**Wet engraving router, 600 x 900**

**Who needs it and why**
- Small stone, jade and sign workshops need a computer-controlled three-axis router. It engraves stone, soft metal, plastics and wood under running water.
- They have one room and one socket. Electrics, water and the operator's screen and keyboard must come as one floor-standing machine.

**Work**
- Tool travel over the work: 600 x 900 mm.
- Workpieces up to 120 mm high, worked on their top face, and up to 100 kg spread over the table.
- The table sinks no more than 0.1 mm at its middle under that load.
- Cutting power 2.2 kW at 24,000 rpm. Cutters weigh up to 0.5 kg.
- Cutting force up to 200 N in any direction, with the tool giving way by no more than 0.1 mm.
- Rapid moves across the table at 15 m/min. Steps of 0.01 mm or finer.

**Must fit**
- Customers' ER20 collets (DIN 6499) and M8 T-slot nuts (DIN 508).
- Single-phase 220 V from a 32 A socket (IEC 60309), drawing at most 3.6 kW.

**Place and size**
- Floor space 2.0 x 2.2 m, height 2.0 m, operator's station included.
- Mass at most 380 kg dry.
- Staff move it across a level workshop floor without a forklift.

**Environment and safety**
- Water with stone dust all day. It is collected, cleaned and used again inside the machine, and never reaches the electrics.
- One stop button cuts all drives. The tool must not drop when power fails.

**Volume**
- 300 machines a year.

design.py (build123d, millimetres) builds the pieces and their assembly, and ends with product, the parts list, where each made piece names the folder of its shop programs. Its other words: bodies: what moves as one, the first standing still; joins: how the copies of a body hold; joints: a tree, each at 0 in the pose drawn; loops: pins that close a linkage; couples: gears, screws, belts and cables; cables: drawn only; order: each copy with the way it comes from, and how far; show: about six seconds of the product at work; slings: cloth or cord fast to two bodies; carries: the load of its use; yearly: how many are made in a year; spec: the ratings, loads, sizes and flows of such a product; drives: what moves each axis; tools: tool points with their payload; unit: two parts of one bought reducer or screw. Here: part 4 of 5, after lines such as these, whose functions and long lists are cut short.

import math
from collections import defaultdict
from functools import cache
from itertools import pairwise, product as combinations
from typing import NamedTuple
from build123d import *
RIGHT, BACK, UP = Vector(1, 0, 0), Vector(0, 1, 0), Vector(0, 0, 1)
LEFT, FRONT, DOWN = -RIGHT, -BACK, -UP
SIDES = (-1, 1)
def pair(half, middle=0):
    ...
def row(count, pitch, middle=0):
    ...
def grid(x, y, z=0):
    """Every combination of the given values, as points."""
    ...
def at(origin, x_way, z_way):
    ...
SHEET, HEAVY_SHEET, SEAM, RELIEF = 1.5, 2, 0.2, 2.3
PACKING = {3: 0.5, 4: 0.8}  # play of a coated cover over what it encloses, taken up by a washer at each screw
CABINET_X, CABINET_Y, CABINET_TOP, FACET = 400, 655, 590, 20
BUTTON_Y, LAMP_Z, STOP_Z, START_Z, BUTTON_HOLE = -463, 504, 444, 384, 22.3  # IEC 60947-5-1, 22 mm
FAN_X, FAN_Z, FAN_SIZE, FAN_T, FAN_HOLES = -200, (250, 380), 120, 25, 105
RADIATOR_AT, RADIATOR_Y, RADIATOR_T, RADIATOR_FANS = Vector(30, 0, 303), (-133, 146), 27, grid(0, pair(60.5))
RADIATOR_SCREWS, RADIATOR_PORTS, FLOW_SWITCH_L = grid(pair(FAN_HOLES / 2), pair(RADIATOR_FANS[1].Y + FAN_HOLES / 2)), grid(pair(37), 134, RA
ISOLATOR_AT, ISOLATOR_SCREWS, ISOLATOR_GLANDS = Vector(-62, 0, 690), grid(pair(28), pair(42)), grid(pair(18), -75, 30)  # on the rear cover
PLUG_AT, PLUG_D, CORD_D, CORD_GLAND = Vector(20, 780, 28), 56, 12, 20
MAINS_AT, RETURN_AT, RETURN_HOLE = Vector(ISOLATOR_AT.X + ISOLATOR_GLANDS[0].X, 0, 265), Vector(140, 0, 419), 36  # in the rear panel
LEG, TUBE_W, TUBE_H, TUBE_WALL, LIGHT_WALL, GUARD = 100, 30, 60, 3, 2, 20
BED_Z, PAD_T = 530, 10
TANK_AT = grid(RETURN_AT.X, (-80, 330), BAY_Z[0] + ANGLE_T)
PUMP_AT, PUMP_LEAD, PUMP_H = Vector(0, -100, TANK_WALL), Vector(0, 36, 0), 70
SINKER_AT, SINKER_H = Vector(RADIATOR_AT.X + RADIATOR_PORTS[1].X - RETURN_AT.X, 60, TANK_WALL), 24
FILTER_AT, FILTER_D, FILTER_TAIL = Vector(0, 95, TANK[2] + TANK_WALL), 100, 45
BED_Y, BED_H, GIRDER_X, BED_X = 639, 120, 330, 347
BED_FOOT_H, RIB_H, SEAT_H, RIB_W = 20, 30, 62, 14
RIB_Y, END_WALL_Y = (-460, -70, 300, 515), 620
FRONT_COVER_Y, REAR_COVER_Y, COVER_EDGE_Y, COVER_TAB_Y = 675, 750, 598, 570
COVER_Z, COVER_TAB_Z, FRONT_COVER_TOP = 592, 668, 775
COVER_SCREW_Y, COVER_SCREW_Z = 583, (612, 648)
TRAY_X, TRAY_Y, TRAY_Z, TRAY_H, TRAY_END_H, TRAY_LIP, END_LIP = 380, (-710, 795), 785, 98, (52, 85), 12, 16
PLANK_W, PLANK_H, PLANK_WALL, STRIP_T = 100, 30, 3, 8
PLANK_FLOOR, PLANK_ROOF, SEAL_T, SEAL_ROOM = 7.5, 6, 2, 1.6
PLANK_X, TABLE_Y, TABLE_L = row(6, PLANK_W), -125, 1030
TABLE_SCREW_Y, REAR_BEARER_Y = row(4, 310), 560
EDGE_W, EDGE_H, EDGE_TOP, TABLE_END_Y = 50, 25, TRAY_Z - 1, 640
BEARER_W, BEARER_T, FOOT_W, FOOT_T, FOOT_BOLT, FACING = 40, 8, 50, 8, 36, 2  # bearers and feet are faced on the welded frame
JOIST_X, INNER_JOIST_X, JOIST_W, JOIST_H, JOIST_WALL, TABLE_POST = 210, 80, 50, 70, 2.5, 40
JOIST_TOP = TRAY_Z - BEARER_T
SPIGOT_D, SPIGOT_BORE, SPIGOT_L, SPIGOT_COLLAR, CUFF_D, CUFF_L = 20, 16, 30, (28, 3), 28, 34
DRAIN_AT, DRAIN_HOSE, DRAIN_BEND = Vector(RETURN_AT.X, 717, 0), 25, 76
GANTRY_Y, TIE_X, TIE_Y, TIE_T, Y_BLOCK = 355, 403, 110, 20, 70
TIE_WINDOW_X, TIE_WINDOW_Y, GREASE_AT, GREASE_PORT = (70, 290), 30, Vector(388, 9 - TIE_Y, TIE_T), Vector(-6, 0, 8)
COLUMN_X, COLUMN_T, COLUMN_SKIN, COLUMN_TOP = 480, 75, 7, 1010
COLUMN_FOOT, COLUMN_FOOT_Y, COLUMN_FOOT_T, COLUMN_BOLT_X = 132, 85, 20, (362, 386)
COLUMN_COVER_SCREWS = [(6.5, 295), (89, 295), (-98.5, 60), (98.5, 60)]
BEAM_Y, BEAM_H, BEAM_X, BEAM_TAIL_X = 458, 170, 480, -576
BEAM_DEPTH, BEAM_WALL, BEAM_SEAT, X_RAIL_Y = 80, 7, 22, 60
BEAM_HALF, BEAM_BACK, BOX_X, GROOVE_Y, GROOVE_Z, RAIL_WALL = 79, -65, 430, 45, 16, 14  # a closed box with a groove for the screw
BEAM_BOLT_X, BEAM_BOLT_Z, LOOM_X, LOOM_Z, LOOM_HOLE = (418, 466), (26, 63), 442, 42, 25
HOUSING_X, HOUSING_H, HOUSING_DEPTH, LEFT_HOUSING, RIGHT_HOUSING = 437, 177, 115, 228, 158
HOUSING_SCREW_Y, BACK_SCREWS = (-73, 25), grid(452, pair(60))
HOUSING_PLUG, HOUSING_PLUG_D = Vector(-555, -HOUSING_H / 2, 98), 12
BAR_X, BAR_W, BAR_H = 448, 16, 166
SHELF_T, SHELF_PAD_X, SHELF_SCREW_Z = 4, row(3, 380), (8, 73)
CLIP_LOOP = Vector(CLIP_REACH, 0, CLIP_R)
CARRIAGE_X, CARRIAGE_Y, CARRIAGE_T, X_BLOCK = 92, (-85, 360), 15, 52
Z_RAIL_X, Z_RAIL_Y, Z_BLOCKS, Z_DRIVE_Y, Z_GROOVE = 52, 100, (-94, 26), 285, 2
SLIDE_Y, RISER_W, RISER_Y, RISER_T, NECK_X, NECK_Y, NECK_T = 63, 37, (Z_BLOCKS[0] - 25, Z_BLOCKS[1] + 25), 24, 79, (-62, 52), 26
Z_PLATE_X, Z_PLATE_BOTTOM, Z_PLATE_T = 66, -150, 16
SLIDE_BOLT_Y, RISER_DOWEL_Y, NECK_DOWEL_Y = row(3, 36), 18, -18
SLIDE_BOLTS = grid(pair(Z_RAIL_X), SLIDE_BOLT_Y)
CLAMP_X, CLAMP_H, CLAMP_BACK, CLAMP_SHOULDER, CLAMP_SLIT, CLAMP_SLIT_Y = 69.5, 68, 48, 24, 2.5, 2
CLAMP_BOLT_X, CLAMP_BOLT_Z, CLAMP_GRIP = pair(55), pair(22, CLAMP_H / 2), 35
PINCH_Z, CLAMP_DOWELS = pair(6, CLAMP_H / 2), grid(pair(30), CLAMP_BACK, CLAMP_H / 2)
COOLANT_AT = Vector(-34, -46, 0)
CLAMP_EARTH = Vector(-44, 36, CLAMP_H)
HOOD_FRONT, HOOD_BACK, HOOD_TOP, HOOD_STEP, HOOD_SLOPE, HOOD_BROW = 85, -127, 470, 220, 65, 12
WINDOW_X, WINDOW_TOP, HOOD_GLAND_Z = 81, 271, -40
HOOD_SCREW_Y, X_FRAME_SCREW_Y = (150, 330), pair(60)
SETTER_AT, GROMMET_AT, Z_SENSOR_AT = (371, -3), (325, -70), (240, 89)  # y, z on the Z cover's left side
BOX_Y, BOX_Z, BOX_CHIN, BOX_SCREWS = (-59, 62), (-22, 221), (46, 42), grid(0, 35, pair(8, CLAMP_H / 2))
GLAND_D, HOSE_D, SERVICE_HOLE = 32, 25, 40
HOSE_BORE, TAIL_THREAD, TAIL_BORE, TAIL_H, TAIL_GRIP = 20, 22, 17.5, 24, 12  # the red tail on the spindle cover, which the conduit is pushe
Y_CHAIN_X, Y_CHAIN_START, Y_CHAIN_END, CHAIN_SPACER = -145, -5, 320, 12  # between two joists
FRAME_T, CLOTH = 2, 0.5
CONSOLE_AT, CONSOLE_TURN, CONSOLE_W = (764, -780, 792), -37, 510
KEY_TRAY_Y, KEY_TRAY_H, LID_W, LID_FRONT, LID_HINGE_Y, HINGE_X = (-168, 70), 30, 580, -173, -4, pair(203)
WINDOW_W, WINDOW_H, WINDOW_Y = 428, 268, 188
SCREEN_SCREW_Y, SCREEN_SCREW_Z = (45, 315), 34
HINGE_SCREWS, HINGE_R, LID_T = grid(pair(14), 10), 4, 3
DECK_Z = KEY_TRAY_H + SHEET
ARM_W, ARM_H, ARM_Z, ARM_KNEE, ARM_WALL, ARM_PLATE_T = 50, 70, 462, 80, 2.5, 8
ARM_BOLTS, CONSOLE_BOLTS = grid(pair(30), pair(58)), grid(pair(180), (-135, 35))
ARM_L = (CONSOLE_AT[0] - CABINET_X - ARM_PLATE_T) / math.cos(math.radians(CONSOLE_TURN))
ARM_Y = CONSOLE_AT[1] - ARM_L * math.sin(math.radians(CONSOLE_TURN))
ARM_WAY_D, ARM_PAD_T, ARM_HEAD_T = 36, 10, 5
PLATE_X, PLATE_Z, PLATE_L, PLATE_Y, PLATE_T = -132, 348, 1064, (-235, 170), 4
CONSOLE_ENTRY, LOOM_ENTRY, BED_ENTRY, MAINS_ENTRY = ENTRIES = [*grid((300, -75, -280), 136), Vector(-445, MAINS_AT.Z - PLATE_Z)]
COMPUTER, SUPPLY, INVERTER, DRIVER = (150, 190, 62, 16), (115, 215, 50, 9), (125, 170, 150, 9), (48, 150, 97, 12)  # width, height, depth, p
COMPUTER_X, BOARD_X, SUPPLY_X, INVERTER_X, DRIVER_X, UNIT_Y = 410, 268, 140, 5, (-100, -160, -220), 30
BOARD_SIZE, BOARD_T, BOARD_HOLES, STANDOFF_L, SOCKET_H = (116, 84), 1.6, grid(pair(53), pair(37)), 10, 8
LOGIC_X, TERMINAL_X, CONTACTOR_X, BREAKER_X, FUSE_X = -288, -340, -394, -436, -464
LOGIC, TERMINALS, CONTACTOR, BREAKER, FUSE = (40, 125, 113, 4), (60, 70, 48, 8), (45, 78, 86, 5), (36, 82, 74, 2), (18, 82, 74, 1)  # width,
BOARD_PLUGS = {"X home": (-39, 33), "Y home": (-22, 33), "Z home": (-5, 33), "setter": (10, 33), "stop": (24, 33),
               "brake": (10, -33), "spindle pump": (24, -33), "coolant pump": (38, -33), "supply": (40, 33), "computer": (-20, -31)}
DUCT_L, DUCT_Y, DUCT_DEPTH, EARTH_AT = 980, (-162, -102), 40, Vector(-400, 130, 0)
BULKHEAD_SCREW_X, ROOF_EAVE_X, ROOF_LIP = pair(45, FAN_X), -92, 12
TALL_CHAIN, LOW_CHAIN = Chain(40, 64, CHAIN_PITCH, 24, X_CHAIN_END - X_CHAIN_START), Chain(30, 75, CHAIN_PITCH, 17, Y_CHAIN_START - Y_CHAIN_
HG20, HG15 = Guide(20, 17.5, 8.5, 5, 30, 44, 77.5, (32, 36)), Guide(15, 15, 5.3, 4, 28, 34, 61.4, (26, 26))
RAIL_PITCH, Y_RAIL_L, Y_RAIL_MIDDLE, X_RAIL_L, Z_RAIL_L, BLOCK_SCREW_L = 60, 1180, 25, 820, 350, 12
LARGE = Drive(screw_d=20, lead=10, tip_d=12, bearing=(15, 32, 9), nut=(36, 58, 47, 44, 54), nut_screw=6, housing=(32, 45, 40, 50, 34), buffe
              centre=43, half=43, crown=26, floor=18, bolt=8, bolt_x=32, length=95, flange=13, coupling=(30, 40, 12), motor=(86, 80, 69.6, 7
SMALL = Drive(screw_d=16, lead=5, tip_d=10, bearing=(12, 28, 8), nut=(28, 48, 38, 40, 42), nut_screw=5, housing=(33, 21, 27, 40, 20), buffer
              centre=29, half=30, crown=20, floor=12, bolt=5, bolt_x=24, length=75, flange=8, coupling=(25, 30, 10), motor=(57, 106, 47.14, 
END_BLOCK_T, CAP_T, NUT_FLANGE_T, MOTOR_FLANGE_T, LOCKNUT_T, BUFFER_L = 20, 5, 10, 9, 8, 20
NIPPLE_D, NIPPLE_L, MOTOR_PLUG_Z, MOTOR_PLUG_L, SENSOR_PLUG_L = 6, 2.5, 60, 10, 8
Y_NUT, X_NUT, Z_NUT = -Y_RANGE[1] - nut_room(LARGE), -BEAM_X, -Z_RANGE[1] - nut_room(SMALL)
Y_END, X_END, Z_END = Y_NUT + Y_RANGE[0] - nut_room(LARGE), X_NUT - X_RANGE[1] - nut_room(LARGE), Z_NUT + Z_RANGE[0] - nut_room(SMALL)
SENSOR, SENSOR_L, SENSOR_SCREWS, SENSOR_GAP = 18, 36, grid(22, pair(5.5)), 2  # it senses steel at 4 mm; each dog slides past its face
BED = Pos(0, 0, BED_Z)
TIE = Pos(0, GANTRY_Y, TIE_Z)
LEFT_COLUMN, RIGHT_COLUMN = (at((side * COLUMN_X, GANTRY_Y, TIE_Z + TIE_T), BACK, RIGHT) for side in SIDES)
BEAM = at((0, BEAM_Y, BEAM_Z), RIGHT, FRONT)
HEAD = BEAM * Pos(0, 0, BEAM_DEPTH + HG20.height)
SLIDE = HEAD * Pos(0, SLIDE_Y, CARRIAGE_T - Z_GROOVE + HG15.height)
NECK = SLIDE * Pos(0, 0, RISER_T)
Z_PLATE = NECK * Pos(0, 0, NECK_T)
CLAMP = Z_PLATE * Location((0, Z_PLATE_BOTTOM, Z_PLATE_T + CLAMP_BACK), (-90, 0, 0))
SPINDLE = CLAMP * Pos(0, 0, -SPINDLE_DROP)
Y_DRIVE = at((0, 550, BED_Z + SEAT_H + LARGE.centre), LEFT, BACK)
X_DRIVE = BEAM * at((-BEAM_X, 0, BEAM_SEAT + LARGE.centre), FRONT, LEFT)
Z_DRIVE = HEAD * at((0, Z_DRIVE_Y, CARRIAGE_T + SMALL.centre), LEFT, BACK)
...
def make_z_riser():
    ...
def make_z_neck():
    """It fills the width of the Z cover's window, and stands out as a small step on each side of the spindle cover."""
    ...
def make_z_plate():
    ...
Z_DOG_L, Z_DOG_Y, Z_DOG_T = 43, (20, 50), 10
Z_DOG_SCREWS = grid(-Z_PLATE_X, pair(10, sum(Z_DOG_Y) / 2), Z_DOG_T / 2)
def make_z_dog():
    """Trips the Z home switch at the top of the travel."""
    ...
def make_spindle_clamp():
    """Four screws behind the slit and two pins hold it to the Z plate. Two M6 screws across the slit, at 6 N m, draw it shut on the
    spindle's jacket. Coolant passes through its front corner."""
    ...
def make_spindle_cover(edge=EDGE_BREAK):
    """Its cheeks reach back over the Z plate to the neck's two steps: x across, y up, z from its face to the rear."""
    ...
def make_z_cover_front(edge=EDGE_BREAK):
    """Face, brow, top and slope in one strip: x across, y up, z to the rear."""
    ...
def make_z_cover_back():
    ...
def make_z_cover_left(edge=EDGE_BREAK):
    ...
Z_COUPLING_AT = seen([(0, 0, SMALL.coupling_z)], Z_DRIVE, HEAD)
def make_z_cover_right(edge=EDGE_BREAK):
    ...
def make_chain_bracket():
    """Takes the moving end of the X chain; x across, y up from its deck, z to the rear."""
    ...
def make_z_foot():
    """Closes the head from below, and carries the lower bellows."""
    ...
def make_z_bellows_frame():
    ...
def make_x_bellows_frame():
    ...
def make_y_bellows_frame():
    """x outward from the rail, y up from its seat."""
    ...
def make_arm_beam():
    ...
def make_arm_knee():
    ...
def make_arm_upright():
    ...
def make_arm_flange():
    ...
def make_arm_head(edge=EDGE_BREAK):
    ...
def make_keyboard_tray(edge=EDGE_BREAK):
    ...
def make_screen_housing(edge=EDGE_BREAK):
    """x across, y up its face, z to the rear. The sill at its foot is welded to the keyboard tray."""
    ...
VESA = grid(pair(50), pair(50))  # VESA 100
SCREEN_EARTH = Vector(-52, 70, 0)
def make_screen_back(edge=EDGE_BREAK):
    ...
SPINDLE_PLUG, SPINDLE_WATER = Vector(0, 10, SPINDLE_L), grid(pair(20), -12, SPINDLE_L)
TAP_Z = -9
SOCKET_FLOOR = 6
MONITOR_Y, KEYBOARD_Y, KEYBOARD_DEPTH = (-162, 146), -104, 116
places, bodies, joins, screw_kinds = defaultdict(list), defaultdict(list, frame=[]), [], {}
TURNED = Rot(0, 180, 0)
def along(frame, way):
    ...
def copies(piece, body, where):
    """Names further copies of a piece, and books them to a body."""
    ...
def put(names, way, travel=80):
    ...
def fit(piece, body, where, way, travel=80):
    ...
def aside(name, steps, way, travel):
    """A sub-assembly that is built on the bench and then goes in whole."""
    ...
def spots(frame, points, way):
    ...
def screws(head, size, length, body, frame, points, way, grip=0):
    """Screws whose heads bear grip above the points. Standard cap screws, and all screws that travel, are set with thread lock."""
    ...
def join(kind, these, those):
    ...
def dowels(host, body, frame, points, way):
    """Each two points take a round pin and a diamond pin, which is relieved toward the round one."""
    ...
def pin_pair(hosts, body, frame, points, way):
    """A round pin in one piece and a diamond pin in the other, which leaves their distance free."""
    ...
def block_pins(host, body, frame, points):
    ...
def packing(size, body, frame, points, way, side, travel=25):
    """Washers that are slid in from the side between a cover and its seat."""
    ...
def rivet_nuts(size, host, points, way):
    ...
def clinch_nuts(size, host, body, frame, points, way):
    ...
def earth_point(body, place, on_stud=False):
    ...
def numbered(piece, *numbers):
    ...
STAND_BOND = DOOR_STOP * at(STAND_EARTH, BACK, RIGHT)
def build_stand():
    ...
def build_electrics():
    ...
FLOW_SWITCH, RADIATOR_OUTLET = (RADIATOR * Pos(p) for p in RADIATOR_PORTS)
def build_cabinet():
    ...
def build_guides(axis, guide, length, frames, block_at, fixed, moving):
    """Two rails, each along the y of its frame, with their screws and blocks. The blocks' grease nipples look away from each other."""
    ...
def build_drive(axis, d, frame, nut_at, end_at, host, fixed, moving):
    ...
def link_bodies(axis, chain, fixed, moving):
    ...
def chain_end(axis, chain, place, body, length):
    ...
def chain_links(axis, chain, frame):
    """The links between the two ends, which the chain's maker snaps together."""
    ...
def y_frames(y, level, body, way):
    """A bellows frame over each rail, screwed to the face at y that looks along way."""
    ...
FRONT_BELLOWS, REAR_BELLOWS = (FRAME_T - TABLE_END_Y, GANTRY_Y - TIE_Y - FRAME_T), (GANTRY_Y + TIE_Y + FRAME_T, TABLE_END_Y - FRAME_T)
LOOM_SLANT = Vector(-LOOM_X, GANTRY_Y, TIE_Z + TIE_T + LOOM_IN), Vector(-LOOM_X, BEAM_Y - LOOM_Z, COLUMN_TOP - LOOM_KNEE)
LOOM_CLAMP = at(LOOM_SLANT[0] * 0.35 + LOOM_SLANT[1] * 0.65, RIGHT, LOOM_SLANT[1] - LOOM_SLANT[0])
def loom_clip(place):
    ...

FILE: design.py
def build_y_axis():
    rails = [BED * Pos(s * GIRDER_X, Y_RAIL_MIDDLE, BED_H) for s in SIDES]
    links, columns = LOW_CHAIN.places(Y_CHAIN), []
    for side, s, frame in (("Left", 1, LEFT_COLUMN), ("Right", -1, RIGHT_COLUMN)):
        seat = frame * Pos(0, 0, COLUMN_FACE if s > 0 else -COLUMN_T)
        cover = [fit("Column cover", "gantry", seat, RIGHT * s)]
        if side == "Left":
            cover = [fit("Loom clamp", "gantry", LOOM_CLAMP, RIGHT), *aside("loom cover", [*cover, fit("Edge grommet", "gantry", seat, DOWN)], RIGHT, 80)]
        columns += aside(f"{side} column", [
            fit(f"{side} column", "gantry", frame, UP),
            *cover,
            screws("Button", 4, 8, "gantry", frame, [(*p, s * COLUMN_T) for p in COLUMN_COVER_SCREWS], UP * s),
        ], UP, 150)
    join("glue", "Loom clamp-1", "Left column-1")
    join("clamp", "Edge grommet-1", "Column cover-1")
    for n in (1, 2):
        join("glue", f"Bellows cover Y front-{n}", numbered("Y bellows frame", n, n + 4))
        join("glue", f"Bellows cover Y rear-{n}", numbered("Y bellows frame", n + 2, n + 6))
    tie = [
        fit("Cross tie", "gantry", TIE, UP),
        block_pins("Cross tie-1", "gantry", TIE, TIE_PINS),
        *loom_clip(TIE_CLIP),
        fit("Grease point", "gantry", TIE * Pos(GREASE_AT), UP),
        fit("Chain spacer", "gantry", spots(TIE, TIE_CHAIN_SCREWS, UP), UP),
        *chain_end("Y", LOW_CHAIN, Y_CHAIN_HEAD, "gantry", 25),
    ]
    return [
        fit("Bed", "frame", BED, UP, 200),
        screws("Cap", 10, 30, "frame", BED, BED_BOLTS, UP),
        *build_guides("Y", HG20, Y_RAIL_L, rails, pair(Y_BLOCK, GANTRY_Y - Y_RAIL_MIDDLE), "frame", "gantry"),
        *build_drive("Y", LARGE, Y_DRIVE, Y_NUT, Y_END, "Bed-1", "frame", "gantry"),
        fit("Home switch", "frame", Y_SENSOR, UP),
        screws("Cap", 3, 25, "frame", Y_SENSOR, SENSOR_SCREWS, UP, SENSOR),
        *aside("trough", [fit("Chain trough", "frame", TROUGH, UP), clinch_nuts(4, "Chain trough-1", "frame", TROUGH, TROUGH_NUTS, DOWN)], UP, 120),
        screws("Button", 4, 8, "frame", TROUGH, TROUGH_SCREWS, UP, HEAVY_SHEET),
        *chain_end("Y", LOW_CHAIN, links[0], "frame", 8),
        *aside("cross tie", tie, UP, 80),
        screws("Cap", 5, BLOCK_SCREW_L, "gantry", TIE, TIE_BLOCK_SCREWS, UP, HG20.grip),
        screws("Cap", 6, 30, "gantry", Y_DRIVE * Pos(0, 0, Y_NUT), LARGE.housing_screws(TIE_T), BACK),
        *chain_links("Y", LOW_CHAIN, Y_CHAIN),
        *dowels("Cross tie-1", "gantry", TIE, COLUMN_DOWELS, UP),
        *columns,
        screws("Cap", 10, 40, "gantry", TIE, COLUMN_BOLTS, UP, COLUMN_FOOT_T),
        *y_frames(GANTRY_Y - TIE_Y, Y_FRAME_Z[0], "gantry", FRONT),
        *y_frames(GANTRY_Y + TIE_Y, Y_FRAME_Z[0], "gantry", BACK),
        *(fit(f"Bellows cover Y {end}", "frame", [at((s * GIRDER_X, span[0], BED_Z + BED_H), LEFT, BACK) for s in SIDES], UP, 130)
          for end, span in (("front", FRONT_BELLOWS), ("rear", REAR_BELLOWS))),
    ]


DRAIN_MOUTH = DRAIN_AT + UP * (TRAY_Z - SPIGOT_COLLAR[1] - CUFF_L)


def build_table():
    joist_z, tray = JOIST_TOP - JOIST_H / 2, Pos(0, 0, TRAY_Z)
    planks = [at((x, TABLE_Y, TRAY_Z + SHEET), RIGHT, FRONT) for x in PLANK_X]
    feet, lengthwise = grid(pair(JOIST_X), pair(END_WALL_Y), BED_Z + SEAT_H), numbered("Table joist", 1, 2, 3, 4) + numbered("Table edge", 1, 2)
    for n in (1, 2, 3, 4):
        join("weld", f"Table post-{n}", [f"Table foot-{n}", f"Table joist-{(n + 1) // 2}"])
    join("weld", numbered("Table bearer", 1, 2, 3, 4, 5) + numbered("Table end", 1, 2), lengthwise)
    join("weld", ["Drain spigot-1", "Tray front-1", "Tray back-1"], "Coolant tray-1")
    join("clamp", "Drain cuff-1", "Drain spigot-1")  # cuff and clip are one piece
    join("rests", "Drain strainer-1", "Coolant tray-1")
    for n, _ in enumerate(planks, 1):
        join("glue", f"Table strip-{n}", f"Table plank-{n}")  # elastic, waterproof MS polymer adhesive on primed faces; a worn strip is cut off with a wire
    weldment = [
        fit("Table post", "frame", [Pos(p) for p in lifted(feet, FOOT_T)], UP),
        fit("Table joist", "frame", [at((x, 0, joist_z), RIGHT, FRONT) for x in (*pair(JOIST_X), *pair(INNER_JOIST_X))], UP),
        fit("Table end", "frame", [at((0, s * (TABLE_END_Y + TUBE_W / 2), joist_z), BACK * s, RIGHT * s) for s in SIDES], UP),
        fit("Table foot", "frame", [Pos(p) for p in feet], DOWN),
        fit("Table edge", "frame", [at((s * (TRAY_X - EDGE_W / 2), 0, EDGE_TOP - EDGE_H / 2), RIGHT, FRONT) for s in SIDES], UP),
        fit("Table bearer", "frame", [Pos(0, y, JOIST_TOP) for y in (*(TABLE_Y + y for y in TABLE_SCREW_Y), REAR_BEARER_Y)], UP),
        *(rivet_nuts(4, f"Table end-{n}", grid(Y_FRAME_SCREW_X, s * TABLE_END_Y, BED_Z + BED_H + Y_FRAME_Z[1]), FRONT * s) for n, s in enumerate(SIDES, 1)),
        *y_frames(-TABLE_END_Y, Y_FRAME_Z[1], "frame", BACK),
        *y_frames(TABLE_END_Y, Y_FRAME_Z[1], "frame", FRONT),
    ]
    pan = [
        fit("Coolant tray", "frame", tray, UP),
        *(fit(piece, "frame", tray * at((0, y, 0), RIGHT * s, FRONT * s), BACK * s) for piece, s, y in zip(("Tray front", "Tray back"), SIDES, TRAY_Y)),
        fit("Drain spigot", "frame", tray * Pos(DRAIN_AT), DOWN),
        fit("Drain cuff", "frame", Pos(DRAIN_MOUTH), DOWN),
    ]
    rear_cover = [
        fit("Rear cover", "frame", REAR_COVER, BACK),
        fit("Main switch", "frame", ISOLATOR, BACK),
        screws("Button", 4, 8, "frame", ISOLATOR, ISOLATOR_SCREWS, DOWN, SHEET),
    ]
    return [
        *aside("table frame", weldment, UP, 450),
        screws("Cap", 10, 25, "frame", BED, FOOT_BOLTS, UP, FOOT_T),
        fit("Front cover", "frame", Pos(0, -FRONT_COVER_Y, COVER_Z), FRONT, 120),
        *aside("rear cover", rear_cover, BACK, 200),
        *(screws("Button", 5, 16, "frame", Location(), grid(s * CABINET_X, pair(COVER_SCREW_Y), COVER_SCREW_Z), RIGHT * s) for s in SIDES),
        *aside("tray", pan, UP, 280),
        fit("Table seal", "frame", spots(tray, lifted(TABLE_SCREWS, SHEET), UP), UP, 120),
        fit("Table plank", "frame", planks, UP, 120),
        fit("Sealing screw", "frame", spots(tray, lifted(TABLE_SCREWS, SHEET + PLANK_FLOOR), UP), UP, 50),
        fit("Table strip", "frame", [plank * Pos(0, PLANK_H, 0) for plank in planks], UP),
        fit("Drain strainer", "frame", tray * Pos(DRAIN_AT + UP * SHEET), UP, 120),
    ]


X_BELLOWS = (CARRIAGE_X + SHEET + FRAME_T, BAR_X - BAR_W / 2)


def build_x_axis():
    rails = [BEAM * at((0, s * X_RAIL_Y, BEAM_DEPTH), FRONT, UP) for s in SIDES]
    bars = [BEAM * Pos(s * BAR_X, 0, BEAM_DEPTH) for s in SIDES]
    shelf, links = BEAM * at((0, BEAM_H / 2 + SHELF_T, 0), RIGHT, FRONT), TALL_CHAIN.places(X_CHAIN)
    return [
        *pin_pair(["Left column-1", "Right column-1"], "gantry", BEAM, BEAM_DOWELS, BACK),
        fit("Beam", "gantry", BEAM, UP),
        screws("Cap", 10, 40, "gantry", BEAM, BEAM_BOLTS, BACK, BEAM_GRIP),
        *loom_clip(BEAM_CLIP),
        fit("Home switch", "gantry", X_SENSOR, FRONT),
        *build_drive("X", LARGE, X_DRIVE, X_NUT, X_END, "Beam-1", "gantry", "carriage"),
        screws("Cap", 3, 25, "gantry", X_SENSOR, SENSOR_SCREWS, UP, SENSOR),
        *build_guides("X", HG20, X_RAIL_L, rails, pair(X_BLOCK), "gantry", "carriage"),
        fit("End bar", "gantry", bars, FRONT),
        *(screws("Cap", 5, 30, "gantry", bar, BAR_SCREWS, UP, 23) for bar in bars),
        fit("Chain shelf", "gantry", shelf, UP),
        screws("Button", 4, 10, "gantry", shelf, grid(SHELF_PAD_X, SHELF_SCREW_Z), DOWN),
        *aside("carriage plate", [fit("Carriage plate", "carriage", HEAD, FRONT), block_pins("Carriage plate-1", "carriage", HEAD, CARRIAGE_PINS)], FRONT, 80),
        screws("Cap", 5, BLOCK_SCREW_L, "carriage", HEAD, CARRIAGE_BLOCK_SCREWS, UP, HG20.grip),
        screws("Cap", 6, 20, "carriage", X_DRIVE * Pos(0, 0, X_NUT), LARGE.housing_screws(8), BACK),
        fit("Chain bracket", "carriage", HEAD * Pos(0, CHAIN_DECK_Y, 0) * TURNED, BACK),
        screws("Cap", 4, 12, "carriage", HEAD, CHAIN_BRACKET_SCREWS, DOWN, CHAIN_BRACKET_T),
        *chain_end("X", TALL_CHAIN, links[0], "gantry", 8),
        *chain_end("X", TALL_CHAIN, links[-1] * Rot(180, 0, 0), "carriage", 8),
        *chain_links("X", TALL_CHAIN, X_CHAIN),
    ]


UPPER_BELLOWS, LOWER_BELLOWS = (NECK_Y[1] + FRAME_T, Z_DRIVE_Y - CAP_T - SLIDE_Y), (CARRIAGE_Y[0] - SLIDE_Y, NECK_Y[0] - FRAME_T)
NOZZLE = CLAMP * Pos(COOLANT_AT)
HOOD_GLAND, BOX_GLAND = HEAD * at((0, HOOD_TOP, HOOD_GLAND_Z), RIGHT, BACK), CLAMP * Pos(0, 0, BOX_Z[1])


def build_z_axis():
    rails = [HEAD * Pos(s * Z_RAIL_X, Z_RAIL_Y, CARRIAGE_T - Z_GROOVE) for s in SIDES]
    risers = [SLIDE * Pos(s * Z_RAIL_X, 0, 0) for s in SIDES]
    frames = [NECK * at((0, y + s * FRAME_T / 2, 0), RIGHT, FRONT) for s, y in zip(SIDES, NECK_Y)]
    foot = HEAD * at((0, CARRIAGE_Y[0], 0), RIGHT, FRONT)
    join("glue", "Bellows cover Z lower-1", ["Z foot-1", "Z bellows frame-1"])
    join("glue", "Bellows cover Z upper-1", ["Z bearing cap-1", "Z bellows frame-2"])
    join("clamp", "Spindle clamp-1", "Spindle motor-1")
    join("clamp", "Collet-1", "Cutter-1")
    neck = [fit("Z neck", "slide", NECK, FRONT)]
    for s, frame in zip(SIDES, frames):
        neck += [fit("Z bellows frame", "slide", frame, UP * s), screws("Button", 3, 8, "slide", frame, Z_FRAME_SCREWS, DOWN * s, FRAME_T / 2)]
    spindle = [
        fit("Spindle clamp", "slide", CLAMP, FRONT),
        *earth_point("slide", CLAMP * Pos(CLAMP_EARTH)),
        put(copies("Coolant nozzle", "slide", NOZZLE) + copies("Nozzle tap", "tap", NOZZLE * Pos(0, 0, TAP_Z)), DOWN),
        fit("Coolant fitting", "slide", NOZZLE * Pos(0, 0, CLAMP_H), UP),
        put(copies("Spindle motor", "slide", SPINDLE) + copies("Spindle rotor", "spindle", SPINDLE), UP, 260),
        screws("Cap", 6, 40, "slide", CLAMP, grid(CLAMP_BOLT_X[1], -CLAMP_SHOULDER, PINCH_Z), FRONT),
        fit("Collet", "spindle", SPINDLE, DOWN),
        fit("Collet nut", "spindle", SPINDLE, DOWN),
        fit("Cutter", "spindle", SPINDLE, DOWN),
    ]
    cover = [
        fit("Spindle cover", "slide", CLAMP * at((0, BOX_Y[0], 0), LEFT, BACK), FRONT),
        fit("Spindle hose gland", "slide", BOX_GLAND, UP),
        fit("Ring nut M22", "slide", BOX_GLAND * Pos(0, 0, -SHEET) * TURNED, DOWN),
    ]
    return [
        *build_guides("Z", HG15, Z_RAIL_L, rails, [SLIDE_Y - Z_RAIL_Y + y for y in Z_BLOCKS], "carriage", "slide"),
        *build_drive("Z", SMALL, Z_DRIVE, Z_NUT, Z_END, "Carriage plate-1", "carriage", "slide"),
        fit("Z foot", "carriage", foot, FRONT, 100),
        screws("Button", 4, 8, "carriage", foot, Z_FOOT_SCREWS, UP, FRAME_T),
        fit("Z riser", "slide", risers, FRONT),
        *(screws("Cap", 4, BLOCK_SCREW_L, "slide", riser, RISER_SCREWS, UP, HG15.grip) for riser in risers),
        *pin_pair(numbered("Z riser", 1, 2), "slide", NECK, grid(pair(Z_RAIL_X), RISER_DOWEL_Y), UP),
        *aside("neck", neck, FRONT, 60),
        fit("Bellows cover Z lower", "carriage", NECK * Pos(0, LOWER_BELLOWS[0], 0), FRONT),
        fit("Bellows cover Z upper", "carriage", NECK * Pos(0, UPPER_BELLOWS[0], 0), RIGHT, 200),
        *dowels("Z neck-1", "slide", Z_PLATE, grid(pair(Z_RAIL_X), NECK_DOWEL_Y), UP),
        fit("Z plate", "slide", Z_PLATE, FRONT),
        screws("Cap", 8, 60, "slide", Z_PLATE, SLIDE_BOLTS, UP, Z_PLATE_T),
        screws("Cap", 6, 55, "slide", Z_PLATE, Z_NUT_SCREWS, UP, Z_PLATE_T),
        fit("Z dog", "slide", Z_PLATE, LEFT),
        screws("Cap", 4, 50, "slide", Z_PLATE, Z_DOG_SCREWS, LEFT, Z_DOG_L),
        *dowels("Z plate-1", "slide", CLAMP, CLAMP_DOWELS, FRONT),
        *aside("spindle", spindle, FRONT, 100),
        screws("Cap", 8, 50, "slide", CLAMP, grid(CLAMP_BOLT_X, CLAMP_BACK, CLAMP_BOLT_Z), FRONT, CLAMP_GRIP),
        *aside("spindle cover", cover, FRONT, 130),
        *(screws("Button", 4, 8, "slide", CLAMP, BOX_SCREWS, RIGHT * s, CLAMP_X + SHEET) for s in SIDES),
    ]


def build_covers():
    left = HEAD * Pos(-CARRIAGE_X - SHEET, 0, 0)
    join("weld", ["Z cover left-1", "Z cover right-1"], ["Z cover front-1", "Z cover back-1"])
    join("magnet", "Tool setter-1", "Z cover left-1")
    hood = [
        fit("Z cover front", "carriage", HEAD * Pos(0, 0, HOOD_FRONT) * TURNED, FRONT),
        fit("Z cover left", "carriage", left, LEFT),
        fit("Z cover right", "carriage", HEAD * Pos(CARRIAGE_X, 0, 0), RIGHT),
        fit("Z cover back", "carriage", HEAD * Pos(0, 0, HOOD_BACK), BACK),
        fit("Head hose gland", "carriage", HOOD_GLAND, UP),
        fit("Ring nut M32", "carriage", HOOD_GLAND * Pos(0, 0, -SHEET) * TURNED, DOWN),
        fit("Lead grommet", "carriage", spots(left, [(0, *GROMMET_AT)], RIGHT), LEFT),
        fit("Blanking plug", "carriage", spots(HEAD * Pos(CARRIAGE_X, 0, 0), Z_COUPLING_AT, RIGHT), RIGHT),
        clinch_nuts(3, "Z cover left-1", "carriage", Z_SENSOR, lifted(SENSOR_SCREWS, -SHEET), DOWN),
        fit("Home switch", "carriage", Z_SENSOR, LEFT),
        screws("Cap", 3, 25, "carriage", Z_SENSOR, SENSOR_SCREWS, UP, SENSOR),
        fit("Tool setter", "carriage", spots(left, [(0, *SETTER_AT)], LEFT), LEFT),
    ]
    steps = aside("Z cover", hood, UP, 600)
    for levels, side, travel in ((X_FRAME_SCREW_Y, DOWN, 170), (HOOD_SCREW_Y, BACK, 25)):
        steps.append(packing(4, "carriage", HEAD, grid(CARRIAGE_EDGES[1], levels, CARRIAGE_T / 2), RIGHT, side, travel))
    for n, s, side in ((1, -1, "Left"), (2, 1, "Right")):
        cheek, housing = s * (CARRIAGE_X + SHEET), BEAM * Pos(s * HOUSING_X, 0, 0)
        join("glue", f"Bellows cover X-{n}", [f"End bar-{n}", f"X bellows frame-{n}"])
        join("weld", f"{side} housing-1", f"{side} housing back-1")
        steps += [
            screws("Button", 4, 10, "carriage", HEAD, grid(cheek, HOOD_SCREW_Y, CARRIAGE_T / 2), RIGHT * s),
            fit("X bellows frame", "carriage", HEAD * Pos(cheek + s * FRAME_T / 2, 0, 0), RIGHT * s),
            screws("Button", 4, 10, "carriage", HEAD, grid(cheek, X_FRAME_SCREW_Y, CARRIAGE_T / 2), RIGHT * s, FRAME_T),
            fit("Bellows cover X", "gantry", BEAM * at((s * X_BELLOWS[0], 0, BEAM_DEPTH), BACK * s, RIGHT * s), FRONT),
            *aside(f"{side} housing", [
                fit(f"{side} housing", "gantry", housing * Pos(0, 0, HOUSING_DEPTH) * TURNED, FRONT),
                fit(f"{side} housing back", "gantry", housing * (TURNED if s < 0 else Pos(0, 0, -SHEET)), BACK),
            ], RIGHT * s, 250),
            packing(4, "gantry", BEAM, grid(s * BAR_X, HOUSING_SCREW_Y, BEAM_DEPTH + BAR_T), UP, LEFT * s),
            screws("Button", 4, 8, "gantry", BEAM, grid(s * BAR_X, HOUSING_SCREW_Y, HOUSING_DEPTH), UP),
            screws("Button", 4, 8, "gantry", BEAM, [(s * p.X, p.Y, 0) for p in BACK_SCREWS], DOWN, SHEET),
        ]
    return [*steps, fit("Housing plug", "gantry", spots(BEAM, [HOUSING_PLUG], BACK), DOWN, 20)]


SCREEN_BOND = SCREEN_BACK * at(SCREEN_EARTH + UP * SHEET, FRONT, UP)


def build_console():
    drop = ARM_Z - CONSOLE_AT[2]
    hinges = [CONSOLE * Pos(x, LID_HINGE_Y, DECK_Z) for x in HINGE_X]
    rearward = along(SCREEN, UP)
    for a, b in pairwise(["Arm flange-1", "Arm beam-1", "Arm knee-1", "Arm upright-1", "Arm head-1"]):
        join("weld", a, b)
    join("weld", "Screen housing-1", "Keyboard tray-1")
    join("press", numbered("Console stud", 1, 2, 3, 4), "Keyboard tray-1")
    join("press", "Earth stud-1", "Screen back-1")
    join("rests", "Keyboard-1", "Keyboard tray-1")
    arm = [
        fit("Arm flange", "frame", ARM_ROOT, RIGHT),
        fit("Arm beam", "frame", CONSOLE * at((-ARM_L, 0, drop), DOWN, RIGHT), RIGHT),
        fit("Arm knee", "frame", CONSOLE * at((-ARM_KNEE, 0, drop), RIGHT + DOWN, RIGHT + UP), UP),
        fit("Arm upright", "frame", CONSOLE * Pos(0, 0, drop + ARM_KNEE), UP),
        fit("Arm head", "frame", CONSOLE, UP),
    ]
    shell = [
        fit("Keyboard tray", "frame", CONSOLE, UP),
        fit("Console stud", "frame", spots(CONSOLE, lifted(CONSOLE_BOLTS, SHEET), DOWN), UP),
        *aside("screen housing", [
            fit("Screen housing", "frame", SCREEN, UP),
            *(clinch_nuts(3, "Screen housing-1", "frame", hinge, lifted(HINGE_SCREWS, -SHEET), DOWN) for hinge in hinges),
        ], UP, 60),
    ]
    screen = [
        fit("Screen back", "frame", SCREEN_BACK, rearward),
        fit("Earth stud", "frame", SCREEN_BACK * Pos(SCREEN_EARTH), rearward),
        *earth_point("frame", SCREEN_BOND, on_stud=True),
        *(clinch_nuts(3, "Screen back-1", "frame", SCREEN, grid(s * (CONSOLE_W / 2 - 2 * SHEET - PACKING[3]), SCREEN_SCREW_Y, SCREEN_SCREW_Z), LEFT * s) for s in SIDES),
        fit("Monitor", "frame", SCREEN * Pos(0, WINDOW_Y, 0), -rearward),
        screws("Button", 4, 8, "frame", SCREEN_BACK * Pos(0, WINDOW_Y, 0), VESA, DOWN),
    ]
    return [
        *aside("arm", arm, RIGHT, 60),
        screws("Cap", 8, 20, "frame", ARM_ROOT, ARM_BOLTS, UP, ARM_PLATE_T),
        *aside("console shell", shell, UP, 60),
        fit("Nut M5", "frame", spots(CONSOLE, lifted(CONSOLE_BOLTS, -ARM_HEAD_T), DOWN), DOWN, 20),
        *aside("screen", screen, rearward, 100),
        *(packing(3, "frame", SCREEN, grid(s * (CONSOLE_W / 2 - SHEET), SCREEN_SCREW_Y, SCREEN_SCREW_Z), LEFT * s, rearward) for s in SIDES),
        *(screws("Button", 3, 6, "frame", SCREEN, grid(s * CONSOLE_W / 2, SCREEN_SCREW_Y, SCREEN_SCREW_Z), RIGHT * s) for s in SIDES),
        fit("Keyboard", "frame", CONSOLE * Pos(0, KEYBOARD_Y, SHEET), UP),
        fit("Keyboard lid", "lid", CONSOLE * Pos(0, LID_HINGE_Y, DECK_Z - LID_T), UP),
        *(put(copies("Hinge fixed leaf", "frame", hinge) + copies("Hinge lid leaf", "lid", hinge), UP, 20) for hinge in hinges),
        *(screws("Button", 3, 8, body, hinge, [(p.X, s * p.Y, 4) for p in HINGE_SCREWS], UP) for hinge in hinges for s, body in ((1, "frame"), (-1, "lid"))),
    ]


order = [*build_stand(), *build_electrics(), *build_cabinet(), *build_y_axis(), *build_table(), *build_x_axis(), *build_z_axis(), *build_covers(), *build_console()]


def placed(piece, shape):
    return [place * shape for place in places[piece]]


# ---------------------------------------------------------------- cables and hoses

CHAINS = [(LOW_CHAIN, Y_CHAIN, link_bodies("Y", LOW_CHAIN, "frame", "gantry")), (TALL_CHAIN, X_CHAIN, link_bodies("X", TALL_CHAIN, "gantry", "carriage"))]
POWER, SIGNAL, WATER, EARTH = "black rubber", "grey plastic", "#7fb2d8 plastic", "#7fae2a plastic"
SPINDLE_CABLE, MOTOR_CABLE, TUBE_D, LEAD_D, LOOM_R = 8, 6, 6, 2.7, 32
LUG_TAIL, SENSOR_PLUG = Vector(5.6, 0, 1.5), Vector(SENSOR_L + SENSOR_PLUG_L, 0, SENSOR / 2)


def motor_plug(d):
    return Vector(d.motor[0] / 2 + MOTOR_PLUG_L, 0, d.length + MOTOR_PLUG_Z)


def point(frame, *p):
    return (frame * Pos(*p)).position


def way(body, corners, radius):
    """Stations of a run through the corners, each rounded as widely as radius and its legs allow."""
    corners = [Vector(p) for p in corners]
    legs = [b - a for a, b in pairwise(corners)]
    stations = [[body, corners[0], legs[0].normalized()]]
    for corner, (a, b) in zip(corners[1:], pairwise(legs)):
        room = min(a.length * (0.95 if a is legs[0] else 0.49), b.length * (0.95 if b is legs[-1] else 0.49))
        cut = min(max(radius * math.tan(math.radians(a.get_angle(b) / 2)), 1), room)
        a, b = a.normalized(), b.normalized()
        crown = corner + (b - a) * (cut / (2 + (a + b).length))
        stations += [[body, corner - a * cut, a], [body, crown, (a + b).normalized()], [body, corner + b * cut, b]]
    return [*stations, [body, corners[-1], legs[-1].normalized()]]


def beside(stations, offset):
    """A run that keeps its place in a bundle."""
    shifted, before = [], stations[0][2]
    for body, p, heading in stations:
        offset = offset - (before + heading) * (offset.dot(heading) / (1 + before.dot(heading)))
        shifted.append([body, p + offset, heading])
        before = heading
    return shifted


def free(body, frame, *stations):
    """Stations of a run that hangs in the air."""
    return [[body, point(frame, p), along(frame, heading).normalized()] for p, heading in stations]


def in_chain(chain, frame, names):
    return [[body, point(place, chain.pitch / 2, 0, 0), along(place, RIGHT)] for body, place in zip(names, chain.places(frame))]


def cable(d, finish, corners):
    return {"d": d, "finish": finish, "through": way("frame", corners, 3.8 * d)}


def strip(x, size, pole):
    """A terminal of a cased unit, counted from below; like clamp and plug, on the electrical plate."""
    return Vector(x + size[0] / 2 - 10, row(size[3], 8, UNIT_Y)[pole], size[2] - 2)


def clamp(x, size, side, pole):
    return Vector(row(size[3], size[0] / size[3], x)[pole], UNIT_Y + side * (size[1] / 2 - 8), size[2] - 17)


def plug(name):
    return Vector(BOARD_X, UNIT_Y, STANDOFF_L - PLATE_T + BOARD_T + SOCKET_H) + Vector(BOARD_PLUGS[name])


def upward(terminal, out, z):
    """Corners from a terminal out of its unit and up to the height z."""
    front = point(PLATE, terminal + UP * out)
    return [point(PLATE, terminal), front, Vector(front.X, front.Y, z)]


def entry(hole, x):
    """The point at x on the axis of a cable entry in the electrical plate."""
    return point(PLATE, hole + UP * (PLATE_X - x))


def to_entry(terminal, out, level, p):
    """Corners from a terminal up to level, and along the bay to the point p in a cable entry."""
    start, front, top = upward(terminal, out, level)
    return [start, front, *([top] if abs(top.Y - p.Y) > 40 else []), Vector(top.X, p.Y, level), *([p + LEFT * 14] if abs(level - p.Z) > 2 else [])]

def cabinet_wiring():
    """From unit to unit through the duct, each cable in a lane of its own."""
    button = lambda z, y=0: seen([(42 - CABINET_X, BUTTON_Y + y, z)], Location(), PLATE)[0]
    runs = [  # diameter, finish, and for each end its terminal and how far from the plate it drops
        (7, POWER, clamp(CONTACTOR_X, CONTACTOR, -1, 0), 98, clamp(TERMINAL_X, TERMINALS, -1, 3), 70),
        (7, POWER, clamp(TERMINAL_X, TERMINALS, -1, 5), 70, strip(INVERTER_X, INVERTER, 0), 177),
        (6, POWER, clamp(TERMINAL_X, TERMINALS, -1, 7), 70, strip(SUPPLY_X, SUPPLY, 0), 73),
        *((5, POWER, strip(SUPPLY_X, SUPPLY, 3 + 2 * k), 81 + 7 * k, strip(x, DRIVER, 0), 116) for k, x in enumerate(DRIVER_X)),
        (4, POWER, clamp(LOGIC_X, LOGIC, -1, 3), 114, plug("supply"), 66),
        (4, POWER, clamp(LOGIC_X, LOGIC, -1, 2), 114, strip(COMPUTER_X, COMPUTER, 0), 78),
        *((4, SIGNAL, strip(COMPUTER_X, COMPUTER, 2 + k), 84 + 6 * k, strip(x, DRIVER, 3), 124) for k, x in enumerate(DRIVER_X)),
        (4, SIGNAL, strip(COMPUTER_X, COMPUTER, 6), 102, strip(INVERTER_X, INVERTER, 3), 186),
        (5, SIGNAL, strip(COMPUTER_X, COMPUTER, 8), 109, plug("computer"), 66),
        (4, POWER, clamp(LOGIC_X, LOGIC, -1, 1), 114, button(STOP_Z, -5), 196),
        (4, POWER, clamp(CONTACTOR_X, CONTACTOR, -1, 3), 88, button(STOP_Z), 196),
        (4, POWER, clamp(CONTACTOR_X, CONTACTOR, -1, 2), 88, button(START_Z), 206),
        (4, POWER, clamp(CONTACTOR_X, CONTACTOR, -1, 1), 88, button(LAMP_Z), 186),
        (3, SIGNAL, plug("stop"), 66, button(STOP_Z, 5), 196),
        (4, POWER, plug("brake"), 66, clamp(CONTACTOR_X, CONTACTOR, -1, 4), 88),
        (3.5, EARTH, clamp(TERMINAL_X, TERMINALS, -1, 1), 70, seen([LUG_TAIL], STAND_BOND, PLATE)[0], 215),
    ]
    lanes = [(y, z) for z in (7, 14, 20) for y in row(7, 7.6, sum(DUCT_Y) / 2)]
    drop = lambda p, out, y, z: [p, (p.X, p.Y, out), (p.X, y, out), (p.X, y, z)]
    bridge = lambda a, b, out: seen([a, (a.X, a.Y, out), (b.X, b.Y, out), b], PLATE)
    inlet, cord = point(PLATE, clamp(BREAKER_X, BREAKER, -1, 0)), MAINS_AT + BACK * CABINET_Y
    switched, cord_in = seen(ISOLATOR_GLANDS, ISOLATOR)
    fans = [(point(fan, -44, -side * 53, FAN_T), point(PLATE, clamp(LOGIC_X, LOGIC, side, 0))) for fan, side in zip(BAY_FANS, SIDES)]
    return [
        *(cable(d, finish, seen(drop(a, a_out, *lane) + drop(b, b_out, *lane)[::-1], PLATE)) for (d, finish, a, a_out, b, b_out), lane in zip(runs, lanes)),
        cable(7, POWER, bridge(clamp(BREAKER_X, BREAKER, 1, 0), clamp(CONTACTOR_X, CONTACTOR, 1, 3), 98)),
        cable(3, POWER, bridge(clamp(BREAKER_X, BREAKER, 1, 0), clamp(FUSE_X, FUSE, 1, 0), 80)),
        cable(3, POWER, bridge(clamp(FUSE_X, FUSE, -1, 0), clamp(LOGIC_X, LOGIC, 1, 2), 145)),
        cable(3, POWER, bridge(clamp(BREAKER_X, BREAKER, 1, 1), clamp(LOGIC_X, LOGIC, 1, 1), 135)),
        cable(4, POWER, bridge(clamp(CONTACTOR_X, CONTACTOR, 1, 4), strip(DRIVER_X[0], DRIVER, 6), 155)),
        cable(3.5, EARTH, bridge(clamp(TERMINAL_X, TERMINALS, 1, 1), EARTH_AT + LUG_TAIL, 50)),
        cable(CORD_D, POWER, [inlet, inlet + LEFT * 75, (inlet.X - 75, inlet.Y, cord.Z), (cord.X, inlet.Y, cord.Z), (cord.X, switched.Y, cord.Z), switched]),
        cable(CORD_D, POWER, [cord_in, (cord_in.X, PLUG_AT.Y, PLUG_AT.Z), PLUG_AT]),
        *(cable(3, POWER, [a, a + FRONT * 30, (b.X - 60, b.Y + 60, b.Z), b + LEFT * 60, b]) for a, b in fans),
    ]


def bed_wiring():
    """What leaves the electrical bay for the bed, the tanks, the radiator and the console; the drain and the grease line."""
    motor, switch = point(Y_DRIVE, motor_plug(LARGE)), point(Y_SENSOR, SENSOR_PLUG)
    pumps = lifted([tank + PUMP_AT + PUMP_LEAD for tank in TANK_AT], PUMP_H)
    fans = seen([p + Vector(-53, 44, RADIATOR_T + FAN_T) for p in RADIATOR_FANS], RADIATOR)
    flow = point(FLOW_SWITCH, -11, 0, 45)
    to_fan = lambda end, x: lambda p: [(x, p.Y, p.Z), (x, p.Y, end.Z), end + FRONT * 30, end]
    leads = [  # diameter, finish, terminal, how far out and how high it runs in the bay, and its corners from the entry on
        (MOTOR_CABLE, POWER, strip(DRIVER_X[2], DRIVER, 10), 26, 484, lambda p: [(-78, p.Y, p.Z), (-78, p.Y, motor.Z), (-78, motor.Y, motor.Z), motor]),
        (LEAD_D, SIGNAL, plug("Y home"), 70, 512, lambda p: [(100, p.Y, p.Z), (100, p.Y, switch.Z), (100, switch.Y, switch.Z), switch]),
        (4, POWER, plug("spindle pump"), 84, 500, lambda p: [(0, p.Y, p.Z), (0, pumps[0].Y, p.Z), (pumps[0].X, pumps[0].Y, p.Z), pumps[0]]),
        (4, POWER, plug("coolant pump"), 92, 506, lambda p: [(60, p.Y, p.Z), (pumps[1].X, pumps[1].Y, p.Z), pumps[1]]),
        (3, POWER, clamp(LOGIC_X, LOGIC, 1, 0), 36, 478, to_fan(fans[0], -60)),
        (3, POWER, clamp(LOGIC_X, LOGIC, 1, 0), 42, 481, to_fan(fans[1], -45)),
        (LEAD_D, SIGNAL, strip(INVERTER_X, INVERTER, 6), 46, 496, lambda p: [(flow.X - 20, p.Y, p.Z), (flow.X - 20, p.Y + 150, flow.Z), flow + LEFT * 20, flow]),
    ]
    runs = []
    for k, (d, finish, terminal, out, level, beyond) in enumerate(leads):
        p = entry(BED_ENTRY, PLATE_X) + (UP * 6 * (k > 0)).rotate(Axis.X, 60 * (k - 1))
        runs.append(cable(d, finish, [*to_entry(terminal, out, level, p), *beyond(p)]))
    drain, tail = DRAIN_AT + UP * RETURN_AT.Z, RETURN_AT + BACK * (TANK_AT[1].Y + FILTER_AT.Y + FILTER_TAIL)
    cooled, sinker = point(RADIATOR_OUTLET, 0, 0, 20), TANK_AT[0] + SINKER_AT + UP * SINKER_H
    nut = point(Y_DRIVE, LARGE.grease_way * (LARGE.nut[1] / 2 + NIPPLE_L) + UP * (Y_NUT - LARGE.housing[3] / 2 - NUT_FLANGE_T / 2))
    port, window = GREASE_AT + GREASE_PORT, Vector(TIE_WINDOW_X[1] - 45, 0, TIE_T / 2)
    runs += [
        {"d": DRAIN_HOSE, "finish": WATER, "through": way("frame", [DRAIN_MOUTH, drain, tail], DRAIN_BEND)},
        cable(TUBE_D, WATER, [cooled, (sinker.X, sinker.Y, cooled.Z), sinker]),
        {"d": 4, "finish": SIGNAL, "through": way("gantry", [nut, nut + along(Y_DRIVE, LARGE.grease_way) * 110, *seen([window, window + Vector(30, 0, 18), port + LEFT * 70, port], TIE)], 16)},
    ]
    drop, start = ARM_Z - CONSOLE_AT[2], entry(CONSOLE_ENTRY, PLATE_X)
    arm = way("frame", [start, (0, start.Y, start.Z), (0, ARM_Y + 40, ARM_Z), (200, ARM_Y, ARM_Z), *seen([(-ARM_L, 0, drop), (-ARM_KNEE, 0, drop), (0, 0, drop + ARM_KNEE), (0, 0, -14)], CONSOLE)], 40)
    for d, finish, terminal, out, level, lane in ((5, POWER, clamp(LOGIC_X, LOGIC, 1, 3), 50, 496, 7), (5, SIGNAL, strip(COMPUTER_X, COMPUTER, 14), 22, 484, 1.5),
                                                  (3, SIGNAL, strip(COMPUTER_X, COMPUTER, 13), 30, 484, -3), (3, EARTH, clamp(TERMINAL_X, TERMINALS, 1, 3), 130, 508, -6.5)):
        inside = beside(arm, BACK * lane)
        lead = [*to_entry(terminal, out, level, inside[0][1]), inside[0][1]]
        top, socket = inside[-1][1], point(SCREEN, -4 * lane, WINDOW_Y + MONITOR_Y[0], 14)
        tail = [top + UP * 17, socket - along(SCREEN, BACK) * 28, socket] if d > 3 else [top + UP * 23, point(CONSOLE, 30, KEYBOARD_Y + KEYBOARD_DEPTH / 2, 9)]
        if finish == EARTH:
            tail = [top + UP * 24, *seen([(75, 0, 12), (25, 0, 10), LUG_TAIL], SCREEN_BOND)]
        runs.append({"d": d, "finish": finish, "through": way("frame", lead, 3.8 * d)[:-1] + inside + way("frame", [top, *tail], 3.8 * d)[1:]})
    return runs


def moving_wiring():
    """The loom: through the Y chain, under a joist in the tie's window, up the left column, through the X chain and over the hose to the spindle."""
    low, high = (in_chain(*chain) for chain in CHAINS)
    start, riser = low[0][1] + BACK * 50, point(BEAM, -LOOM_X, -BEAM_H / 2, LOOM_Z)
    over_tie, in_hood = Vector(Y_CHAIN_X, GANTRY_Y, low[-1][1].Z), Vector(-66, riser.Y, high[-1][1].Z)
    eave, dip = entry(LOOM_ENTRY, ROOF_EAVE_X + 27), point(TIE_CLIP, CLIP_LOOP)
    from_bay = way("frame", [entry(LOOM_ENTRY, PLATE_X), eave, (eave.X, eave.Y, start.Z), (start.X, eave.Y, start.Z), start], LOOM_R)[:-1]
    column = [over_tie + FRONT * 36, over_tie, dip + RIGHT * 20, dip + LEFT * 25, (dip.X - 85, GANTRY_Y, LOOM_SLANT[0].Z), *LOOM_SLANT, riser + UP * 20]
    to_beam = [*from_bay, ["frame", start, FRONT], *low, *way("gantry", column, LOOM_R)]
    below, above = seen(grid(-LOOM_X, pair(GROOVE_Y), LOOM_Z), BEAM)
    behind_screw = [below + DOWN * 12, below, *(point(BEAM_CLIP, CLIP_LOOP + BACK * y) for y in pair(14)), above]
    to_head = [*to_beam, *way("gantry", [*behind_screw, (riser.X, riser.Y, high[0][1].Z), high[0][1] + LEFT * 40], LOOM_R), *high,
               *way("carriage", [in_hood + RIGHT * 40, in_hood, in_hood + UP * 40], LOOM_R)]
    hose = [*free("carriage", HOOD_GLAND, ((0, 0, 22), UP), ((50, -90, 80), (0.7, -0.7, 0))), *free("slide", BOX_GLAND, ((95, -40, 175), (-0.1, -0.2, -1)), ((0, 0, TAIL_H + TAIL_GRIP), DOWN))]
    to_spindle = [*to_head, *free("carriage", HOOD_GLAND, ((0, 0, -14), UP)), *hose, *free("slide", BOX_GLAND, ((0, 0, -12), DOWN))]
    grommet, switch = point(HEAD, -CARRIAGE_X - SHEET - 3, *GROMMET_AT), point(Z_SENSOR, SENSOR_PLUG)
    wrap = free("carriage", Pos(grommet), ((0, 0, 0), LEFT), ((-42, -4, -55), DOWN), ((-28, -42, -116), (0.3, -1, 0)), ((-12, -76, -72), (0.15, -0.2, 1)))
    setter = point(HEAD, -CARRIAGE_X - SHEET - 9, SETTER_AT[0] - 12, SETTER_AT[1])
    x_motor, z_motor, x_switch = point(X_DRIVE, motor_plug(LARGE)), point(Z_DRIVE, motor_plug(SMALL)), point(X_SENSOR, SENSOR_PLUG)

    def member(d, finish, stretch, place, feed, tail, packed=(0, 0, 0)):
        """feed and tail give the corners before and after the bundle, from its first and last point. packed is its place in the conduit. Tubes join at the chain."""
        inside = beside(stretch, place)[len(from_bay) * (finish == WATER):len(to_head)] + beside(stretch, Vector(packed))[len(to_head):]
        first, (body, last, _) = inside[0][1], inside[-1]
        return {"d": d, "finish": finish, "through": way("frame", [*feed(first), first], 3.8 * d)[:-1] + inside + way(body, [last, *tail(last)], 3.8 * d)[1:]}

    def from_plate(terminal, out, level=None):
        return lambda p: to_entry(terminal, out, level or p.Z, p)

    def from_below(*corners):
        return lambda p: [*corners, (corners[-1].X, corners[-1].Y, p.Z), (p.X, corners[-1].Y, p.Z)]

    def down_to(end):
        return lambda p: [p + DOWN * 14, end + UP * 22, end]

    slot = lambda k: (BACK * 7.1).rotate(Axis.X, 60 * k)
    lead = lambda k: slot(3) + (BACK * 1.95).rotate(Axis.X, 45 + 90 * k)
    water, coolant = lifted([tank + PUMP_AT for tank in TANK_AT], PUMP_H + 18)
    warm = point(FLOW_SWITCH, 0, 0, FLOW_SWITCH_L)
    from_pump = lambda p: [water, (water.X, water.Y, p.Z), (water.X, 120, p.Z), (p.X, 120, p.Z)]
    head_leads = [member(LEAD_D, POWER, to_head, lead(k), from_plate(plug(name), 54 + 4 * k, 504 + 4 * k), lambda p: [(p.X, grommet.Y + 1.5 * s, grommet.Z), grommet + BACK * 1.5 * s])
                  for k, s, name in ((1, -1, "Z home"), (2, 1, "setter"))]
    for run, s, end in zip(head_leads, SIDES, ([["carriage", switch + Vector(-2, 24, 24), FRONT], ["carriage", switch, FRONT]], [["carriage", setter, UP]])):
        run["through"] += beside(wrap, BACK * 1.5 * s)[1:] + end
    conduit = [*free("carriage", HOOD_GLAND, ((0, 0, SOCKET_FLOOR), UP)), *hose, *free("slide", BOX_GLAND, ((0, 0, TAIL_H), DOWN))]
    return [
        member(SPINDLE_CABLE, POWER, to_spindle, Vector(), from_plate(strip(INVERTER_X, INVERTER, 8), 33), down_to(point(SPINDLE, SPINDLE_PLUG + UP * 42)), (0, -4.2, 0)),
        member(MOTOR_CABLE, POWER, to_beam, slot(2), from_plate(strip(DRIVER_X[1], DRIVER, 10), 26),
               lambda p: [p + UP * 30, *seen([(-474, -35, 102), (-520, -35, 102), (-555, -72, 102)], BEAM), x_motor + DOWN * 25, x_motor]),
        member(MOTOR_CABLE, POWER, to_head, slot(4), from_plate(strip(DRIVER_X[0], DRIVER, 10), 26), lambda p: [(p.X, p.Y, z_motor.Z), (p.X, z_motor.Y, z_motor.Z), z_motor]),
        member(TUBE_D, WATER, to_spindle, slot(-1), from_pump, down_to(point(SPINDLE, SPINDLE_WATER[0] + UP * 24)), (0, 1.3, -5.2)),
        member(TUBE_D, WATER, to_spindle, slot(0), from_below(warm, warm + FRONT * 390), down_to(point(SPINDLE, SPINDLE_WATER[1] + UP * 24)), (0, 5.3, 0)),
        member(TUBE_D, WATER, to_spindle, slot(1), from_below(coolant), down_to(point(NOZZLE, 0, 0, CLAMP_H + 20)), (0, 1.3, 5.2)),
        member(LEAD_D, POWER, to_beam, lead(0), from_plate(plug("X home"), 54, 504), lambda p: [(p.X, p.Y, x_switch.Z - 20), x_switch + DOWN * 20, x_switch]),
        member(LEAD_D, EARTH, to_spindle, lead(3), from_plate(clamp(TERMINAL_X, TERMINALS, 1, 2), 20, 507), down_to(point(CLAMP, CLAMP_EARTH + LUG_TAIL)), (0, -3.9, -5.6)),
        *head_leads,
        {"d": HOSE_D, "finish": POWER, "through": conduit},  # corrugated conduit AD25, bore 20, round the spindle's cable and tubes
        {"d": 10, "finish": POWER, "through": wrap},
    ]


cables = [*cabinet_wiring(), *bed_wiring(), *moving_wiring()]  # a cable of several cores ends at one of its terminals


# ---------------------------------------------------------------- assembly

if __name__ == "__main__":
    assembly = Compound(children=[
        *placed("Leg", make_leg()),  # Leg
        *placed("Caster plate", make_caster_plate()),  # Caster plate
        *placed("Bed pad", make_bed_pad()),  # Bed pad
        *placed("Corner post", make_corner_post()),  # Corner post
        *placed("Bottom rail", make_bottom_rail()),  # Bottom rail
        *placed("Top rail", make_top_rail()),  # Top rail
        *placed("Guard rail", make_guard_rail()),  # Guard rail
        *placed("Cross rail", make_cross_rail()),  # Cross rail
        *placed("Plate post", make_plate_post()),  # Plate post
        *placed("Door stop", make_door_stop()),  # Door stop
        *placed("Arm pad", make_arm_pad()),  # Arm pad
        *placed("Lower hinge block", make_lower_hinge_block()),  # Lower hinge block
        *placed("Upper hinge block", make_upper_hinge_block()),  # Upper hinge block
        *placed("Tank bearer", make_tank_bearer()),  # Tank bearer
        *placed("Tank stop", make_tank_stop()),  # Tank stop
        *placed("Table foot", make_table_foot()),  # Table foot
        *placed("Table post", make_table_post()),  # Table post
        *placed("Table joist", make_table_joist()),  # Table joist
        *placed("Table end", make_table_end()),  # Table end
        *placed("Table edge", make_table_edge()),  # Table edge
        *placed("Table bearer", make_table_bearer()),  # Table bearer
        *placed("Front panel", make_front_panel()),  # Front panel
        *placed("Rear panel", make_rear_panel()),  # Rear panel
        *placed("Left panel", make_left_panel()),  # Left panel
        *placed("Right panel", make_right_panel()),  # Right panel
        *placed("Tank hatch", make_tank_hatch()),  # Tank hatch
        *placed("Front door", make_front_door()),  # Front door
        *placed("Rear door", make_rear_door()),  # Rear door
        *placed("Column cover", make_column_cover()),  # Column cover
        *placed("Left housing", make_left_housing()),  # Left housing
        *placed("Right housing", make_right_housing()),  # Right housing
        *placed("Left housing back", make_left_housing_back()),  # Left housing back
        *placed("Right housing back", make_right_housing_back()),  # Right housing back
        *placed("Z cover front", make_z_cover_front()),  # Z cover front
        *placed("Z cover back", make_z_cover_back()),  # Z cover back
        *placed("Z cover left", make_z_cover_left()),  # Z cover left
        *placed("Z cover right", make_z_cover_right()),  # Z cover right
        *placed("Z foot", make_z_foot()),  # Z foot
        *placed("X bellows frame", make_x_bellows_frame()),  # X bellows frame
        *placed("Plinth", make_plinth()),  # Plinth
        *placed("Badge plate", make_badge_plate()),  # Badge plate
        *placed("Front cover", make_front_cover()),  # Front cover
        *placed("Rear cover", make_rear_cover()),  # Rear cover
        *placed("Chain trough", make_chain_trough()),  # Chain trough
        *placed("Chain bracket", make_chain_bracket()),  # Chain bracket
        *placed("X dog", make_x_dog()),  # X dog
        *placed("Y dog", make_y_dog()),  # Y dog
        *placed("Z bellows frame", make_z_bellows_frame()),  # Z bellows frame
        *placed("Y bellows frame", make_y_bellows_frame()),  # Y bellows frame
        *placed("Spindle cover", make_spindle_cover()),  # Spindle cover
        *placed("Keyboard tray", make_keyboard_tray()),  # Keyboard tray
        *placed("Screen housing", make_screen_housing()),  # Screen housing
        *placed("Screen back", make_screen_back()),  # Screen back
        *placed("Arm beam", make_arm_beam()),  # Arm beam
        *placed("Arm knee", make_arm_knee()),  # Arm knee
        *placed("Arm upright", make_arm_upright()),  # Arm upright
        *placed("Arm flange", make_arm_flange()),  # Arm flange
        *placed("Arm head", make_arm_head()),  # Arm head
        *placed("Z dog", make_z_dog()),  # Z dog
        *placed("Bed", make_bed()),  # Bed
        *placed("Left column", make_left_column()),  # Left column
        *placed("Right column", make_right_column()),  # Right column
        *placed("Beam", make_beam()),  # Beam
        *placed("Cross tie", make_cross_tie()),  # Cross tie
        *placed("Motor bracket", make_motor_bracket()),  # Motor bracket
        *placed("Z motor bracket", make_z_motor_bracket()),  # Z motor bracket
        *placed("End support", make_end_support()),  # End support
        *placed("Z end support", make_z_end_support()),  # Z end support
        *placed("Nut housing", make_nut_housing()),  # Nut housing
        *placed("Z nut housing", make_z_nut_housing()),  # Z nut housing
        *placed("End bar", make_end_bar()),  # End bar
        *placed("Carriage plate", make_carriage_plate()),  # Carriage plate
        *placed("Z riser", make_z_riser()),  # Z riser
        *placed("Z neck", make_z_neck()),  # Z neck
        *placed("Z plate", make_z_plate()),  # Z plate
        *placed("Spindle clamp", make_spindle_clamp()),  # Spindle clamp
        *placed("Chain shelf", make_chain_shelf()),  # Chain shelf
        *placed("Table plank", make_table_plank()),  # Table plank
        *placed("Table strip", make_table_strip()),  # Table strip
        *placed("Coolant tray", make_coolant_tray()),  # Coolant tray
